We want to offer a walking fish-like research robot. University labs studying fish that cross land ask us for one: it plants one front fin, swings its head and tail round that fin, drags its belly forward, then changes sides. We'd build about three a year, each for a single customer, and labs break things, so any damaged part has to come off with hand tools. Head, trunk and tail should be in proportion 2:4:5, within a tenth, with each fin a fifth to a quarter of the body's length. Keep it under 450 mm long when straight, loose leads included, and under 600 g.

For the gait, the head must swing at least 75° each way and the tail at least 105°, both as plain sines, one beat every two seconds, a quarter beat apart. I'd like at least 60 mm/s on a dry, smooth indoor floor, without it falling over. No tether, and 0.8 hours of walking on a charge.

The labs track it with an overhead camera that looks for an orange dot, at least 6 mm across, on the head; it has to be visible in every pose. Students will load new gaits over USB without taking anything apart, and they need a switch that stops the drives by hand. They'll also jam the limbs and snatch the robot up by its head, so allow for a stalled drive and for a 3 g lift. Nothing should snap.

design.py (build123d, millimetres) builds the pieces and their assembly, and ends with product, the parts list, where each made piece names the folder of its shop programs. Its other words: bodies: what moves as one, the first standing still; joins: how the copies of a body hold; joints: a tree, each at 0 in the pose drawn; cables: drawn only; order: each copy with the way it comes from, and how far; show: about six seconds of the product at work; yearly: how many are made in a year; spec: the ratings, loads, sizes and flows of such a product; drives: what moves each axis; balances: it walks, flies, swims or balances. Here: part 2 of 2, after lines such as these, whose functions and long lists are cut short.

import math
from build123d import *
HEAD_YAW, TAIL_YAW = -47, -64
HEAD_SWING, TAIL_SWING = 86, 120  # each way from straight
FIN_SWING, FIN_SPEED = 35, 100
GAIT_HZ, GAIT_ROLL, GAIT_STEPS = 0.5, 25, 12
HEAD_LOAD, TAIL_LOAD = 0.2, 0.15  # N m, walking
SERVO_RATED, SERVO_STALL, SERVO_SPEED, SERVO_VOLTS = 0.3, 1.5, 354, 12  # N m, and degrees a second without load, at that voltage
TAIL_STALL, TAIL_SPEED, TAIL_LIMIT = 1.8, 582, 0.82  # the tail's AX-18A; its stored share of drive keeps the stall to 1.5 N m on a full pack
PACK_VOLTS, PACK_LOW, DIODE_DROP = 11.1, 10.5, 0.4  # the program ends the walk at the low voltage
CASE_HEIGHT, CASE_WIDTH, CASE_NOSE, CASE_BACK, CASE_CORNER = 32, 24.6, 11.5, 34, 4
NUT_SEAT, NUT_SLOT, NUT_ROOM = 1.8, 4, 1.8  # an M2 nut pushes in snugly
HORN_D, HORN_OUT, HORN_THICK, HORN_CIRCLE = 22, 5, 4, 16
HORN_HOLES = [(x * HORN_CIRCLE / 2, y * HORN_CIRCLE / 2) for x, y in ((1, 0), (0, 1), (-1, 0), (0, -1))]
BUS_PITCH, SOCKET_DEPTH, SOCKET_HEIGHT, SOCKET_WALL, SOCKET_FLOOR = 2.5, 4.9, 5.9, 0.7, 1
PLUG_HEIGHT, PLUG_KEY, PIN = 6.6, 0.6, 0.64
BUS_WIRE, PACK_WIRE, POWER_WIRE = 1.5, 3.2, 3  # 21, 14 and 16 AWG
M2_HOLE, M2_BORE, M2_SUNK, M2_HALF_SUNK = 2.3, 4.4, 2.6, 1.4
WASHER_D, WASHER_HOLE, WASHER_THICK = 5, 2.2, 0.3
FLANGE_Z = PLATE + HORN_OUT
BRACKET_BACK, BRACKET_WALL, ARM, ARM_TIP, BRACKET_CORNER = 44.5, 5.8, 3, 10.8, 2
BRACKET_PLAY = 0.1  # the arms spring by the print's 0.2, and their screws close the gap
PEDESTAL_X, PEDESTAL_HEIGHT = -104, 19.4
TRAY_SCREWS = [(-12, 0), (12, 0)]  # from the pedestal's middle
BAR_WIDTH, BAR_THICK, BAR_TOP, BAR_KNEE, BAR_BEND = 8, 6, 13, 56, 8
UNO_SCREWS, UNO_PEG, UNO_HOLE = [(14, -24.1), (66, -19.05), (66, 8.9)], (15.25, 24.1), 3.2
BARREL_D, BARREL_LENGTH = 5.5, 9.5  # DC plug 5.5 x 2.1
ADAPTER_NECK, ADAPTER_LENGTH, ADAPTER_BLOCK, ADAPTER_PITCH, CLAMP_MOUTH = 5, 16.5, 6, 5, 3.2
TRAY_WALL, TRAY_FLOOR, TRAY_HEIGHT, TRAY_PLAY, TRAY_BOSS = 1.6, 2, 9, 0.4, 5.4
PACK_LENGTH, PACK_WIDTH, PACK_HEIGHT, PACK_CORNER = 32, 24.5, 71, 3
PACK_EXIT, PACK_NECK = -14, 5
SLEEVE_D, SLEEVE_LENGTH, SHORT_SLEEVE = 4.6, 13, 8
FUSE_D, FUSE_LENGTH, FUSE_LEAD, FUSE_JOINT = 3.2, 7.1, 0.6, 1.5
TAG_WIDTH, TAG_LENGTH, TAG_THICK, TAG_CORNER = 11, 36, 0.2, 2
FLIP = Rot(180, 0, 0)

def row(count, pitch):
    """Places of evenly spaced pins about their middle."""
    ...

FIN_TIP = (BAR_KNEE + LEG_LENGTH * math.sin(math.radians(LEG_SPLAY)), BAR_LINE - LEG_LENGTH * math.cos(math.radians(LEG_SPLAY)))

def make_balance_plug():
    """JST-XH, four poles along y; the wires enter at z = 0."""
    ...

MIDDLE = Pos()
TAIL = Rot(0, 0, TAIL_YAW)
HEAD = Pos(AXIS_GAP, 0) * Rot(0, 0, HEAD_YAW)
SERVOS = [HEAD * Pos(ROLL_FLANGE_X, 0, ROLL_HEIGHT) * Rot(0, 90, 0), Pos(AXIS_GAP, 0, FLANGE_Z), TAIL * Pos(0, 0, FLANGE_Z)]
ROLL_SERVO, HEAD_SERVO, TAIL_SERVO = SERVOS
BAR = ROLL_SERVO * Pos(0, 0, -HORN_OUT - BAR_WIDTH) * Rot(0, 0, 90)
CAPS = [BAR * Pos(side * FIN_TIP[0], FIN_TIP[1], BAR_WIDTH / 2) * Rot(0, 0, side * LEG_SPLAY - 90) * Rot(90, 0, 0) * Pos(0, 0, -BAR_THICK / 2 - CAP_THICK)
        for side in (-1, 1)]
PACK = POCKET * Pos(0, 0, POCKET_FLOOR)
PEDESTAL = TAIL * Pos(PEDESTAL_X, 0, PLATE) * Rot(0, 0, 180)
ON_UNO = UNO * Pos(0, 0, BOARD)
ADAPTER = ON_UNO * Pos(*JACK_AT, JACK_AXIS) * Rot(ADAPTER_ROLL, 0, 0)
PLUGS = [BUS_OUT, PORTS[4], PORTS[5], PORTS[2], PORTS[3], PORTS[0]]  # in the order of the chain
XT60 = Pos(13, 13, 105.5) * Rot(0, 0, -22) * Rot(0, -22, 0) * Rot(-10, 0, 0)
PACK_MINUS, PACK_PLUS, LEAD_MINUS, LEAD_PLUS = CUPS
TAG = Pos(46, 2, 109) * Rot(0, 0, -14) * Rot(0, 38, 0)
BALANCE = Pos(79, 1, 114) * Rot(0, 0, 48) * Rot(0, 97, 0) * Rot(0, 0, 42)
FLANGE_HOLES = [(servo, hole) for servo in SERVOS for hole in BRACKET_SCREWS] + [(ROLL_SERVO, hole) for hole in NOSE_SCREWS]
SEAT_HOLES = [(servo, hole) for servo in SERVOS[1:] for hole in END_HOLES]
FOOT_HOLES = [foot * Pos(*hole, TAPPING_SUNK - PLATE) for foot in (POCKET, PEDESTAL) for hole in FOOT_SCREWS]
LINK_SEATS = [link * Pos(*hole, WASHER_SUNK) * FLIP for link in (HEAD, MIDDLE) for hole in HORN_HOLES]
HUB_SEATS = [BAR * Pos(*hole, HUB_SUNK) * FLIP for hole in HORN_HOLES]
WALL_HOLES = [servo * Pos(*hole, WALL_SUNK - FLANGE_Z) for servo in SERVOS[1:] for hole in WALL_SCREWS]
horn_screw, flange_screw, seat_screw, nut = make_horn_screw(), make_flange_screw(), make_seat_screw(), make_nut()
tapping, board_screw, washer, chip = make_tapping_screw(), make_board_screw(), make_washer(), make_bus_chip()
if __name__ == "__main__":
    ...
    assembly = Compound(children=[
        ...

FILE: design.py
        BALANCE * make_balance_plug(),  # Balance plug-1
        *[servo * Pos(*hole, M2_HALF_SUNK - ARM) * FLIP * horn_screw for servo, hole in FLANGE_HOLES],  # Horn screw
        *[seat * Pos(0, 0, WASHER_THICK) * horn_screw for seat in LINK_SEATS],  # Horn screw
        *[servo * Pos(*hole, CASE_HEIGHT + BRACKET_PLAY + ARM) * flange_screw for servo, hole in FLANGE_HOLES],  # Flange screw
        *[seat * Pos(0, 0, WASHER_THICK) * flange_screw for seat in HUB_SEATS],  # Flange screw
        *[seat * washer for seat in LINK_SEATS + HUB_SEATS],  # Washer
        *[servo * Pos(*hole, M2_SUNK - FLANGE_Z) * FLIP * seat_screw for servo, hole in SEAT_HOLES],  # Seat screw
        *[servo * Pos(*hole, NUT_SEAT) * Rot(0, 0, 90) * nut for servo, hole in FLANGE_HOLES],  # Nut
        *[servo * Pos(*hole, CASE_HEIGHT - NUT_SEAT) * FLIP * Rot(0, 0, 90) * nut for servo, hole in FLANGE_HOLES],  # Nut
        *[servo * Pos(*hole, NUT_SEAT) * nut for servo, hole in SEAT_HOLES],  # Nut
        *[place * FLIP * tapping for place in FOOT_HOLES + WALL_HOLES],  # Tapping screw
        *[PEDESTAL * Pos(*hole, PEDESTAL_HEIGHT + TRAY_FLOOR) * tapping for hole in TRAY_SCREWS],  # Tapping screw
        *[ON_UNO * Pos(*hole) * board_screw for hole in UNO_SCREWS],  # Board screw
    ])


# ---------------------------------------------------------------- product


def copies(name, *numbers):
    return [f"{name}-{n}" for n in numbers]


def xyz(frame, *point):
    return [round(v, 2) for v in (frame * Pos(*point)).position]


def way(frame, *direction):
    return [round(v, 4) for v in (frame * Pos(*direction)).position - frame.position]


def printed(folder):
    return {"folder": folder, "material": "PLA", "finish": "#262628 plastic"}


def bought(name, finish, material, grams, **more):
    return {"bought": name, "finish": finish, "material": material, "grams": grams, **more}


SERVO = "bus servo Dynamixel AX-12A, 9-12 V 1.5 A, 1.5 N m, gearbox 254:1"
FAST_SERVO = "bus servo Dynamixel AX-18A, 9-12 V 2.2 A, 1.8 N m, gearbox 254:1"
CONTROLLER = "controller board Arduino Uno R3, 7-12 V 0.6 W"
INTERFACE = "interface board ROBOTIS DYNAMIXEL Shield, 5-24 V 10 A, with power switch, UART switch and VIN jumper"
# The pack's protection board and thermistor lie under its sleeve
BATTERY = "protected lithium polymer battery 3S 11.1 V 1000 mAh, with thermistor, off at 3.0 V a cell, 10 A or 60 C; XT60 lead and balance plug"
DC_ADAPTER = "DC plug 5.5 x 2.1 with screw terminal, 12 V 5 A"
BLACK, CREAM, GREEN, YELLOW = "#1c1c1e plastic", "#ebe3cf plastic", "#6fbf6a plastic", "#f2b11d plastic"
# A servo horn's threads are four trapped nuts
HORN_THREADS = [{"male": False, "d": 2, "pitch": 0.4, "from": [x, y, -HORN_OUT], "to": [x, y, HORN_THICK - HORN_OUT]} for x, y in HORN_HOLES]

PIECES = {
    "Middle plate": printed("middle_plate"),
    "Tail plate": printed("tail_plate"),
    "Head link": printed("head_link"),
    "Servo bracket": printed("servo_bracket"),
    "Head hood": printed("head_hood"),
    "Crossbar": printed("crossbar"),
    "Battery pocket": printed("battery_pocket"),
    "Tray pedestal": printed("tray_pedestal"),
    "Board tray": printed("board_tray"),
    "Tip cap": {"folder": "tip_cap", "material": "rubber NR", "finish": "#f0cf18 rubber"},
    "Marker": {"folder": "marker", "material": "acrylic", "finish": "#ff7a14 plastic"},
    "Servo case": bought(SERVO, "#3a3b3e plastic", "PA6-GF30", 50.4),
    "Servo horn": bought(SERVO, BLACK, "acetal (POM)", 3, threads=HORN_THREADS),
    "Servo insert": bought(SERVO, "brass", "brass C360", 0.6),
    "Servo socket": bought(SERVO, CREAM, "PA6", 0.3),
    "Tail servo case": bought(FAST_SERVO, "#3a3b3e plastic", "PA6-GF30", 51.7),
    "Tail servo horn": bought(FAST_SERVO, BLACK, "acetal (POM)", 3, threads=HORN_THREADS),
    "Tail servo insert": bought(FAST_SERVO, "brass", "brass C360", 0.6),
    "Tail servo socket": bought(FAST_SERVO, CREAM, "PA6", 0.3),
    "Bus plug": bought("plug Molex Mini-SPOX 5264, 3 poles, 3 A", CREAM, "PA6", 0.3),
    "Controller board": bought(CONTROLLER, "#12706e plastic", "FR4", 11),
    "USB socket": bought(CONTROLLER, "nickel", "steel DC01", 3.5),
    "Power jack": bought(CONTROLLER, BLACK, "PBT-GF30", 1.4),
    "Processor": bought(CONTROLLER, BLACK, "PBT-GF30", 3.5),
    "Regulator": bought(CONTROLLER, BLACK, "PBT-GF30", 0.2),
    "Crystal": bought(CONTROLLER, "nickel", "steel DC01", 0.5),
    "USB fuse": bought(CONTROLLER, "brass", "PBT-GF30", 0.1),
    "Bridge pins": bought(CONTROLLER, BLACK, "PBT-GF30", 0.4),
    "Controller button": bought(CONTROLLER, CREAM, "PA6", 0.3),
    "Controller capacitor": bought(CONTROLLER, "aluminium", "aluminium 1050-H14", 0.4),
    "Header 10": bought(CONTROLLER, BLACK, "PBT-GF30", 1),
    "Header 8": bought(CONTROLLER, BLACK, "PBT-GF30", 0.8),
    "Header 6": bought(CONTROLLER, BLACK, "PBT-GF30", 0.6),
    "Input diode": bought("Schottky diode SS54, 40 V 5 A, DO-214AC", BLACK, "PBT-GF30", 0.1),
    "Interface board": bought(INTERFACE, "#2b4a94 plastic", "FR4", 9),
    "Stacking header 10": bought(INTERFACE, BLACK, "PBT-GF30", 1.2),
    "Stacking header 8": bought(INTERFACE, BLACK, "PBT-GF30", 1),
    "Stacking header 6": bought(INTERFACE, BLACK, "PBT-GF30", 0.7),
    "TTL socket": bought(INTERFACE, CREAM, "PA6", 0.3),
    "RS485 socket": bought(INTERFACE, CREAM, "PA6", 0.4),
    "Screw terminal": bought(INTERFACE, GREEN, "PA6", 1.2),
    "Bulk capacitor": bought(INTERFACE, "aluminium", "aluminium 1050-H14", 0.9),
    "Stop switch": bought(INTERFACE, "#a8322c plastic", "PBT-GF30", 2),
    "Reset button": bought(INTERFACE, "#55565a plastic", "PA6", 0.3),
    "UART switch": bought(INTERFACE, "nickel", "PA6", 0.2),
    "VIN jumper": bought(INTERFACE, BLACK, "PBT-GF30", 0.2),
    "Bus chip": bought(INTERFACE, BLACK, "PBT-GF30", 0.1),
    "Barrel plug": bought(DC_ADAPTER, BLACK, "PVC", 3.5),
    "Barrel terminal": bought(DC_ADAPTER, GREEN, "PA6", 2),
    "Battery": bought(BATTERY, "#c4c5c3 plastic", "PVC", 90),
    "Pack strap": bought("hook-and-loop strap 10 x 145, with two self-adhesive hook pads 10 x 20", BLACK, "PA6", 1.5),
    # The XT60 socket with its two sleeves, the tag and the balance plug come on the battery, and are listed apart
    "XT60 socket": bought("connector XT60, female, 30 A", YELLOW, "PA6", 3.5),
    "XT60 plug": bought("connector XT60, male, 30 A", YELLOW, "PA6", 3.3),
    "Fuse": bought("axial fuse 3 A slow, 125 V, breaks 300 A DC, 3.2 x 7.1", "#c9b98a plastic", "bakelite", 0.3),
    "Shrink sleeve": bought("heat-shrink sleeve 4.8 x 13, glue-lined", BLACK, "HDPE", 0.1),
    "Short sleeve": bought("heat-shrink sleeve 4.8 x 8, glue-lined", BLACK, "HDPE", 0.1),
    "Lead tag": bought("flag label 11 wide", "#f4f2ee plastic", "PP", 0.1),
    "Balance plug": bought("balance plug JST-XH, 4 poles, 3 A", "#efece2 plastic", "PA6", 0.4),
    # All M2 screws are bought with a nylon locking patch, and the twelve in the horns with their washers captive
    "Horn screw": {"bought": "ISO4762 M2x6", "finish": "blackened steel"},
    "Flange screw": {"bought": "ISO4762 M2x8", "finish": "blackened steel"},
    "Seat screw": {"bought": "ISO4762 M2x12", "finish": "blackened steel"},
    "Washer": {"bought": "ISO7089 M2", "finish": "zinc steel"},
    "Nut": {"bought": "ISO4032 M2", "finish": "zinc steel"},
    "Tapping screw": {"bought": "TAPPING 2.9x9.5", "finish": "blackened steel"},
    "Board screw": {"bought": "TAPPING 2.5x6.5", "finish": "blackened steel"},
}

ON_CONTROLLER = ["USB socket-1", "Power jack-1", "Processor-1", "Regulator-1", "Crystal-1", "USB fuse-1", "Bridge pins-1", "Controller button-1",
                 *copies("Controller capacitor", 1, 2)]
CONTROLLER_HEADERS = ["Header 10-1", *copies("Header 8", 1, 2), "Header 6-1"]
STACKING_HEADERS = ["Stacking header 10-1", *copies("Stacking header 8", 1, 2), "Stacking header 6-1"]
ON_INTERFACE = [*STACKING_HEADERS, *copies("TTL socket", 1, 2, 3, 4, 5), *copies("RS485 socket", 1, 2, 3, 4),
                "Screw terminal-1", "Bulk capacitor-1", "Stop switch-1", "Reset button-1", "UART switch-1", "VIN jumper-1", *copies("Bus chip", 1, 2)]


def servo_parts(n):
    """The parts of servo n that go with its case. The third is the tail's."""
    if n == 3:
        return ["Tail servo case-1", "Tail servo insert-1", *copies("Tail servo socket", 1, 2)]
    return [f"Servo case-{n}", f"Servo insert-{n}", *copies("Servo socket", 2 * n - 1, 2 * n)]


def servo_horn(n):
    return "Tail servo horn-1" if n == 3 else f"Servo horn-{n}"


def flange_screws(pair):
    """The screws in that pair of flange holes: two short ones on the horn's side, then two on the idler's."""
    return [*copies("Horn screw", 2 * pair - 1, 2 * pair), *copies("Flange screw", 2 * pair - 1, 2 * pair)]


def flange_nuts(pair):
    return copies("Nut", *[first + k for first in (2 * pair - 1, 2 * pair - 1 + len(FLANGE_HOLES)) for k in (0, 1)])


HEAD_HORN_SCREWS, TAIL_HORN_SCREWS = copies("Horn screw", 9, 10, 11, 12), copies("Horn screw", 13, 14, 15, 16)
BAR_SCREWS = copies("Flange screw", 9, 10, 11, 12)
HEAD_WASHERS, TAIL_WASHERS, BAR_WASHERS = copies("Washer", 1, 2, 3, 4), copies("Washer", 5, 6, 7, 8), copies("Washer", 9, 10, 11, 12)


BODIES = {
    "middle": [],
    "head": ["Head link-1", "Head hood-1", "Marker-1", "Servo horn-2", "Bus plug-6", *servo_parts(1), *HEAD_HORN_SCREWS, *HEAD_WASHERS,
             *flange_screws(1), *flange_screws(4), *flange_nuts(1), *flange_nuts(4)],
    "fins": ["Crossbar-1", "Servo horn-1", *copies("Tip cap", 1, 2), *BAR_SCREWS, *BAR_WASHERS],
    "tail": ["Tail plate-1", "Servo bracket-2", "Tray pedestal-1", "Board tray-1", "Controller board-1", "Interface board-1", "Barrel plug-1",
             "Barrel terminal-1", "Input diode-1", *ON_CONTROLLER, *CONTROLLER_HEADERS, *ON_INTERFACE, *servo_parts(3), *copies("Bus plug", 1, 2, 3),
             *flange_screws(3), *flange_nuts(3), *copies("Nut", 19, 20), *copies("Seat screw", 3, 4),
             *copies("Tapping screw", 3, 4, 7, 8, 9, 10), *copies("Board screw", 1, 2, 3)],
}


def wire(d, finish, stations):
    """One wire through stations (body, frame, point), each with its heading in that frame where a plug or sleeve sets it."""
    points = [Vector(xyz(frame, *point)) for _, frame, point, *_ in stations]
    chords = [(b - a).normalized() for a, b in zip(points, points[1:])]
    through = []
    for (body, frame, _, *heading), point, before, after in zip(stations, points, chords[:1] + chords, chords + chords[-1:]):
        tangent = Vector(way(frame, *heading[0])) if heading else before + after
        through.append([body, list(point), [round(v, 3) for v in tangent.normalized()]])
    return {"d": d, "finish": finish, "through": through}


ABOVE, BELOW, BEFORE, BEHIND = (0, 0, 1), (0, 0, -1), (1, 0, 0), (-1, 0, 0)


def out_of(body, plug, pole):
    """The straight end of a bus wire, from its contact up out of its plug."""
    return [(body, plug, (0, pole * BUS_PITCH, z), ABOVE) for z in (PLUG_HEIGHT - 2, PLUG_HEIGHT + SOCKET_FLOOR)]


def into(body, plug, pole):
    return [(*station[:3], BELOW) for station in reversed(out_of(body, plug, pole))]


def spread(body, frame, path, k):
    """The kth wire of a bundle whose path lists its middle and the step from one wire to the next."""
    return [(body, frame, [a + k * b for a, b in zip(point, step)]) for point, step in path]


# The bus leads hang outside. Each is 180 long; at full swing the second needs 157 and the third 115. Each path lies in the frame of the link
# that carries it. The first two leads take a half twist
BOARD_TO_TAIL = [((-126, 12.5, 60.5), (0, -1.9, -0.9)), ((-127, 1, 66), (0, -0.3, -2)), ((-122, -14, 68.5), (0, 0, -2)),
                 ((-113.5, -27, 64), (0, 1, -1.8)), ((-106, -34, 55), (0, 1, -1.8)), ((-94, -36.5, 50), (0, 1.8, -0.8)),
                 ((-76, -35, 50.5), (0, 1.6, 1.4)), ((-60, -27, 52.5), (0, 0.2, 2)), ((-40, -12.5, 58), (0, 0.5, 1.7)), ((-23, -6, 53.5), (0, 2, 0.6))]
# The second lead stays above the tail servo until it has left the tail's swing, and then keeps close to the pocket, clear of the left fin.
OFF_THE_TAIL = [((-9, 8.5, 52.5), (0.8, 1.7, -0.7))]
TAIL_TO_HEAD = [((17, 4, 51.5), (0, 2, 0.6)), ((30.5, 3.5, 44.5), (0, 1.2, 1.4)), ((41.5, 13, 37.5), (0, 0, 1.8)), ((54, 20, 38.5), (0, 0, 1.8)),
                ((67, 20, 52), (-1.4, 0.8, 1)), ((81, 19.5, 65), (0, 1.2, -1.4)), ((95, 16, 58), (0, 0.4, -1.9)),
                ((107, 9.5, 56), (0, 0, -1.8)), ((116.5, -1, 55), (0, 1.6, -1))]
# The third lead crosses the fins' plane high and close to the hood, above their whole swing, and only drops ahead of it
OVER_THE_BAR = [((-5, -9, 55), (0.8, 1.2, -0.8)), ((11, -17, 60), (0, 1, -1.4))]
ROUND_THE_HEAD = [((26.5, -21, 57.5), (-0.6, 0.6, -1.5)), ((35.5, -21.5, 48), (-1.8, 0, -0.6)), ((38.5, -26, 30), (-2, 0, -0.4)),
                  ((44.5, -31, 16.5), (-1.8, 0, -0.7)), ((53.5, -34, 9.5), (-1, 0, -1.3)), ((65, -33, 7.5), (0, 0, -1.7))]
STRAY_WIRE = [(27, -22, 60), (38.5, -24, 50.5), (46, -29, 33.5), (54.5, -34, 20), (66, -35, 12.5)]
TO_THE_ROLL_SERVO = [((76, -26, 11.5), (1, 0, -1.4)), ((79.5, -17, 20.5), (1, 1, -1)), ((78, -8.5, 29.5), (0, 2, -0.4))]


def bus_wires(k):
    """Ground, supply or data (k = -1, 0, 1) through the chain of three leads."""
    loop = [("head", HEAD, point) for point in STRAY_WIRE] if k == -1 else spread("head", HEAD, ROUND_THE_HEAD, k - 0.5)
    return [
        out_of("tail", PLUGS[0], k) + spread("tail", TAIL, BOARD_TO_TAIL, k) + into("tail", PLUGS[1], k),
        out_of("tail", PLUGS[2], k) + spread("tail", TAIL, OFF_THE_TAIL, k) + spread("middle", MIDDLE, TAIL_TO_HEAD, k)
        + into("middle", PLUGS[3], k),
        out_of("middle", PLUGS[4], k) + spread("head", HEAD, OVER_THE_BAR, k) + loop + spread("head", HEAD, TO_THE_ROLL_SERVO, k)
        + into("head", PLUGS[5], k),
    ]


PACK_TOP = PACK * Pos(PACK_EXIT, 0, PACK_HEIGHT + PACK_NECK)
TERMINAL_MOUTH = ADAPTER * Pos(-ADAPTER_LENGTH - ADAPTER_BLOCK, 0)


def pack_wire(side):
    """Minus (side = -1) or plus (1), from the cells to the XT60. Silicone, bent to about two diameters' radius."""
    return [("middle", PACK_TOP, (-1.5, 2 * side, 0), (-0.2, 0, 1)),
            *[("middle", TAG, (x, 2 * side, 0), BEHIND) for x in row(2, -TAG_WIDTH)],
            *[("middle", PACK_PLUS if side > 0 else PACK_MINUS, (0, 0, z), BELOW) for z in (SLEEVE_LENGTH - 1.5, 0)]]


def power_wire(side):
    """Minus from the XT60's cup, or plus from the fuse, to its own clamp in the barrel plug."""
    cup, ends = (LEAD_PLUS, (FUSE_LENGTH + 2 * FUSE_JOINT, SLEEVE_LENGTH - 1.5)) if side > 0 else (LEAD_MINUS, (0, SHORT_SLEEVE - 1.5))
    return [*[("middle", cup, (0, 0, z), ABOVE) for z in ends],
            ("tail", TAIL, (-39 - side, 12.5 + 2.5 * side, 68)), ("tail", TAIL, (-45.5, 19 + 2.2 * side, 47.5 - 1.2 * side), (-0.2, 0, -1)),
            *[("tail", TERMINAL_MOUTH, (x, -side * ADAPTER_PITCH / 2, 0), BEFORE) for x in (0, 4)]]


def balance_wire(y):
    return [("middle", PACK_TOP, (1.8, 0.64 * y, 0), ABOVE), ("middle", MIDDLE, (64 - 0.4 * y, 0.6 * y - 6, 109.5 + 0.4 * y)),
            *[("middle", BALANCE, (0, y, z), ABOVE) for z in (0, 4)]]


BLACK_WIRE, RED_WIRE = "black rubber", "#c0382e rubber"
POLES = {-1: BLACK_WIRE, 1: RED_WIRE}


def put(names, frame=MIDDLE, direction=ABOVE, travel=20):
    return {"put": names if isinstance(names, list) else [names], "from": way(frame, *direction), "travel": travel}


def screw_flanges(pair, servo):
    return [put(flange_screws(pair)[:2], servo, BELOW, 10), put(flange_screws(pair)[2:], servo, travel=10)]


def screw_horn(name, screws, washers, frame, direction):
    """Four screws go in with their washers on them."""
    return [{"group": name, "steps": [{"put": washers}, put(screws, frame, direction, 10)]}, put(f"@{name}", frame, direction, 15)]


def servo_group(n, frame_piece, pairs, end_nuts):
    """Nuts go into the servo's pockets, then its bracket or hood slides on from behind."""
    servo, nuts = SERVOS[n - 1], [nut for pair in pairs for nut in flange_nuts(pair)]
    return {"group": f"servo {n}", "steps": [
        {"put": [*servo_parts(n), servo_horn(n)]},
        put(nuts[::2], servo, (0, -1, 0), 8),
        put(nuts[1::2], servo, (0, 1, 0), 8),
        *([put(copies("Nut", *end_nuts), servo, BEHIND, 8)] if end_nuts else []),
        put(frame_piece, servo, BEHIND, 35),
        *screw_flanges(n, servo)]}


ORDER = [
    {"put": ["Middle plate-1"]},
    servo_group(2, "Servo bracket-1", [2], [17, 18]),
    put("@servo 2"),
    put(copies("Seat screw", 1, 2) + copies("Tapping screw", 5, 6), direction=BELOW),
    put("Battery pocket-1", travel=50),
    put(copies("Tapping screw", 1, 2), direction=BELOW),
    {"group": "tail", "steps": [
        {"put": ["Tail plate-1"]},
        servo_group(3, "Servo bracket-2", [3], [19, 20]),
        put("@servo 3"),
        put(copies("Seat screw", 3, 4) + copies("Tapping screw", 7, 8), direction=BELOW),
        put("Tray pedestal-1", travel=45),
        put(copies("Tapping screw", 3, 4), direction=BELOW),
        put("Board tray-1", travel=25),
        put(copies("Tapping screw", 9, 10)),
        {"group": "controller", "steps": [{"put": ["Controller board-1", *ON_CONTROLLER, *CONTROLLER_HEADERS]}, put("Input diode-1")]},
        put("@controller"),
        put(copies("Board screw", 1, 2, 3)),
        put(["Interface board-1", *ON_INTERFACE]),
        {"put": ["Barrel plug-1", "Barrel terminal-1"], "path": [way(TAIL, BARREL_LENGTH + 1, 0, 0), [0, 0, 30]]}]},
    put("@tail", travel=60),
    *screw_horn("tail horn screws", TAIL_HORN_SCREWS, TAIL_WASHERS, MIDDLE, BELOW),
    {"group": "head", "steps": [
        {"put": ["Head link-1"]},
        servo_group(1, "Head hood-1", [1, 4], []),
        put("@servo 1", travel=30),
        *screw_flanges(4, ROLL_SERVO),
        {"group": "fins", "steps": [{"put": ["Crossbar-1"]}, *[put(f"Tip cap-{n}", place, BEFORE, 10) for n, place in enumerate(CAPS, 1)]]},
        {"put": ["@fins"], "path": [way(HEAD, -4, 0, 0), [0, 0, 70]]},
        *screw_horn("bar screws", BAR_SCREWS, BAR_WASHERS, HEAD, BEHIND),
        put("Marker-1")]},
    put("@head", direction=BELOW, travel=70),
    *screw_horn("head horn screws", HEAD_HORN_SCREWS, HEAD_WASHERS, MIDDLE, BELOW),
    put(copies("Bus plug", 1, 2, 3, 4, 5)),
    put("Bus plug-6", ROLL_SERVO),
    # The strap lies over the battery, and its ends go down outside the pocket
    {"group": "pack", "steps": [{"put": ["Battery-1"]}, put("Pack strap-1", travel=65), put(["Balance plug-1", "Lead tag-1", "XT60 socket-1"]),
                                put(copies("Shrink sleeve", 1, 2), XT60, BEFORE, 5)]},
    put("@pack", travel=45),
    {"group": "power lead", "steps": [{"put": ["XT60 plug-1"]}, put("Fuse-1", XT60, BEHIND, 5),
                                      put(["Shrink sleeve-3", "Short sleeve-1"], XT60, BEHIND, 15)]},
    put("@power lead", XT60, BEHIND, 10),
]


def servo_at(volts, load=0, tail=False):
    """A servo's stall torque, and its speed under that load, at that voltage of the pack."""
    stall, speed, limit = (TAIL_STALL, TAIL_SPEED, TAIL_LIMIT) if tail else (SERVO_STALL, SERVO_SPEED, 1)
    share = limit * (volts - DIODE_DROP) / SERVO_VOLTS
    return round(stall * share, 2), int(speed * (share - load / stall))


RAIL_STALL, RAIL_SPEED = servo_at(PACK_VOLTS)


def beat(swing, load, phase, tail=False):
    """A sine, cut back at mid-swing to the speed that the loaded servo keeps on a low pack: 250 degrees a second at the head, 353 at the tail."""
    since_straight = math.asin(math.sin(phase)) / (2 * math.pi * GAIT_HZ)
    return min(swing * math.sin(phase), servo_at(PACK_LOW, load, tail)[1] * since_straight, key=abs)


def gait(step):
    """One step of the walk. The left fin is planted while the head swings from right to left, and the tail beats a quarter cycle later.
    The fins are level whenever the tail passes straight."""
    phase = 2 * math.pi * step / GAIT_STEPS
    return {"move": {"head yaw": round(beat(HEAD_SWING, HEAD_LOAD, phase - math.pi / 2) - HEAD_YAW, 1),
                     "tail yaw": round(beat(TAIL_SWING, TAIL_LOAD, phase, tail=True) - TAIL_YAW, 1), "fin roll": round(-GAIT_ROLL * math.sin(phase), 1)},
            "seconds": round(1 / GAIT_HZ / GAIT_STEPS, 3), "steady": True}


product = {
    "name": "Walking fish research robot",
    "yearly": 3,
    "pieces": PIECES,
    "bodies": BODIES,
    "joins": [
        *[[cap, "Crossbar-1", "glue"] for cap in copies("Tip cap", 1, 2)],
        ["Marker-1", "Head hood-1", "glue"],
        ["Battery-1", "Battery pocket-1", "rests"],
        # The strap keeps the battery down: its pads are stuck to the pocket, and their hooks hold 20 N, against 2.6 N in a 3 g lift
        ["Pack strap-1", "Battery pocket-1", "glue"],
        *[[part, "Controller board-1", "solder"] for part in ["Input diode-1", *ON_CONTROLLER, *CONTROLLER_HEADERS]],
        *[[part, "Interface board-1", "solder"] for part in ON_INTERFACE],
        # Plugs hold by sprung contacts and friction locks, 3 N or more against a lead's pull of 0.3 N; sleeves are shrunk on
        *[[upper, lower, "press"] for upper, lower in zip(STACKING_HEADERS, CONTROLLER_HEADERS)],
        *[[f"Bus plug-{n}", socket, "press"]
          for n, socket in enumerate(["TTL socket-5", *copies("Tail servo socket", 1, 2), *copies("Servo socket", 3, 4, 1)], 1)],
        ["Barrel plug-1", "Power jack-1", "press"],
        ["XT60 plug-1", "XT60 socket-1", "press"],
        ["Fuse-1", "XT60 plug-1", "solder"],
        *[[sleeve, "XT60 socket-1", "press"] for sleeve in copies("Shrink sleeve", 1, 2)],
        *[[sleeve, "XT60 plug-1", "press"] for sleeve in ("Shrink sleeve-3", "Short sleeve-1")],
    ],
    "joints": [
        {"name": "head yaw", "type": "hinge", "on": "middle", "moves": "head", "at": xyz(HEAD_SERVO, 0, 0, 0), "axis": [0, 0, 1],
         "range": [-HEAD_SWING - HEAD_YAW, HEAD_SWING - HEAD_YAW]},
        {"name": "fin roll", "type": "hinge", "on": "head", "moves": "fins", "at": xyz(ROLL_SERVO, 0, 0, 0), "axis": way(HEAD, 1, 0, 0),
         "range": [-FIN_SWING, FIN_SWING]},
        {"name": "tail yaw", "type": "hinge", "on": "middle", "moves": "tail", "at": xyz(TAIL_SERVO, 0, 0, 0), "axis": [0, 0, 1],
         "range": [-TAIL_SWING - TAIL_YAW, TAIL_SWING - TAIL_YAW]},
    ],
    # A planted fin carries 2.8 N at 66 mm, 0.19 N m, and grips with 2.2 N against a drag of 0.7 N. That drag asks 0.2 N m of the head's yaw
    # and, with speeding up, 0.15 of the tail's. Each cycle draws the robot 145 mm on. The servos are set to let go at 55 C, for the PLA.
    # Peak and speed are those on the 11.1 V pack, behind the input diode.
    # Motor, 254:1 spur train, output bush, potentiometer and driver are inside the bought case
    "drives": [{"joint": joint, "by": [servo_parts(n)[0], servo_horn(n)], "rated": SERVO_RATED, "peak": peak, "speed": speed, "brake": False}
               for n, (joint, peak, speed) in enumerate((("fin roll", RAIL_STALL, FIN_SPEED), ("head yaw", RAIL_STALL, RAIL_SPEED),
                                                         ("tail yaw", *servo_at(PACK_VOLTS, tail=True))), 1)],
    "balances": True,
    # Supply: one protected 3S pack, 11.1 V (12.6 V full), 10 A. Its own board cuts off every load under 3.0 V a cell and in a short.
    #   14 AWG leads -> XT60 (30 A), whose parting cuts all power -> 3 A slow fuse on the plug's plus pin -> 16 AWG leads, one in each clamp of
    #   the barrel plug (5 A) -> the controller's jack -> 5 A input diode -> VIN. The diode blocks a reversed lead and any current into the pack.
    # Logic rail: VIN -> the controller's regulator, 5 V 60 mA for both boards.
    # Servo rail, 10.7 V, about 1 A walking: VIN pin -> the interface board's jumper -> red stop switch, which cuts all drives -> bus sockets.
    #   The board's screw terminal stays empty. Jack, pin, jumper and bus plugs carry the 4 A of three stalled servos for the seconds until
    #   the servos' cut-outs act; the fuse guards them against more.
    # Drives: each servo holds its own bridge, potentiometer and overload cut-out, 1.35 A at stall; none has a brake. One chain of three 21 AWG
    #   leads (ground, servo rail, data) runs TTL socket-5 -> tail yaw -> head yaw -> fin roll. The data is half-duplex: D1 sends, D2 turns the
    #   buffer round, and the replies (position, load, voltage, temperature) drive D0 directly through the UART switch.
    "cables": [
        *[wire(BUS_WIRE, BLACK_WIRE, path) for k in (-1, 0, 1) for path in bus_wires(k)],
        *[wire(PACK_WIRE, finish, pack_wire(side)) for side, finish in POLES.items()],
        *[wire(POWER_WIRE, finish, power_wire(side)) for side, finish in POLES.items()],
        *[wire(BUS_WIRE, BLACK_WIRE if k else RED_WIRE, balance_wire(y)) for k, y in enumerate(row(4, BUS_PITCH))],
    ],
    "order": ORDER,
    "show": [gait(step) for step in range(-1, 3 * GAIT_STEPS - 1)],
    "spec": {"grams": 500, "volts": PACK_VOLTS, "watts": 11, "run_hours": 0.8, "loads": [
        {"on": "Crossbar-1", "newtons": round(1000 * SERVO_STALL / FIN_TIP[0]), "way": [0, 0, 1], "at": xyz(BAR, *FIN_TIP, BAR_WIDTH / 2)},
        *[{"joint": joint, "newton_metres": SERVO_STALL} for joint in ("head yaw", "tail yaw")]]},
}
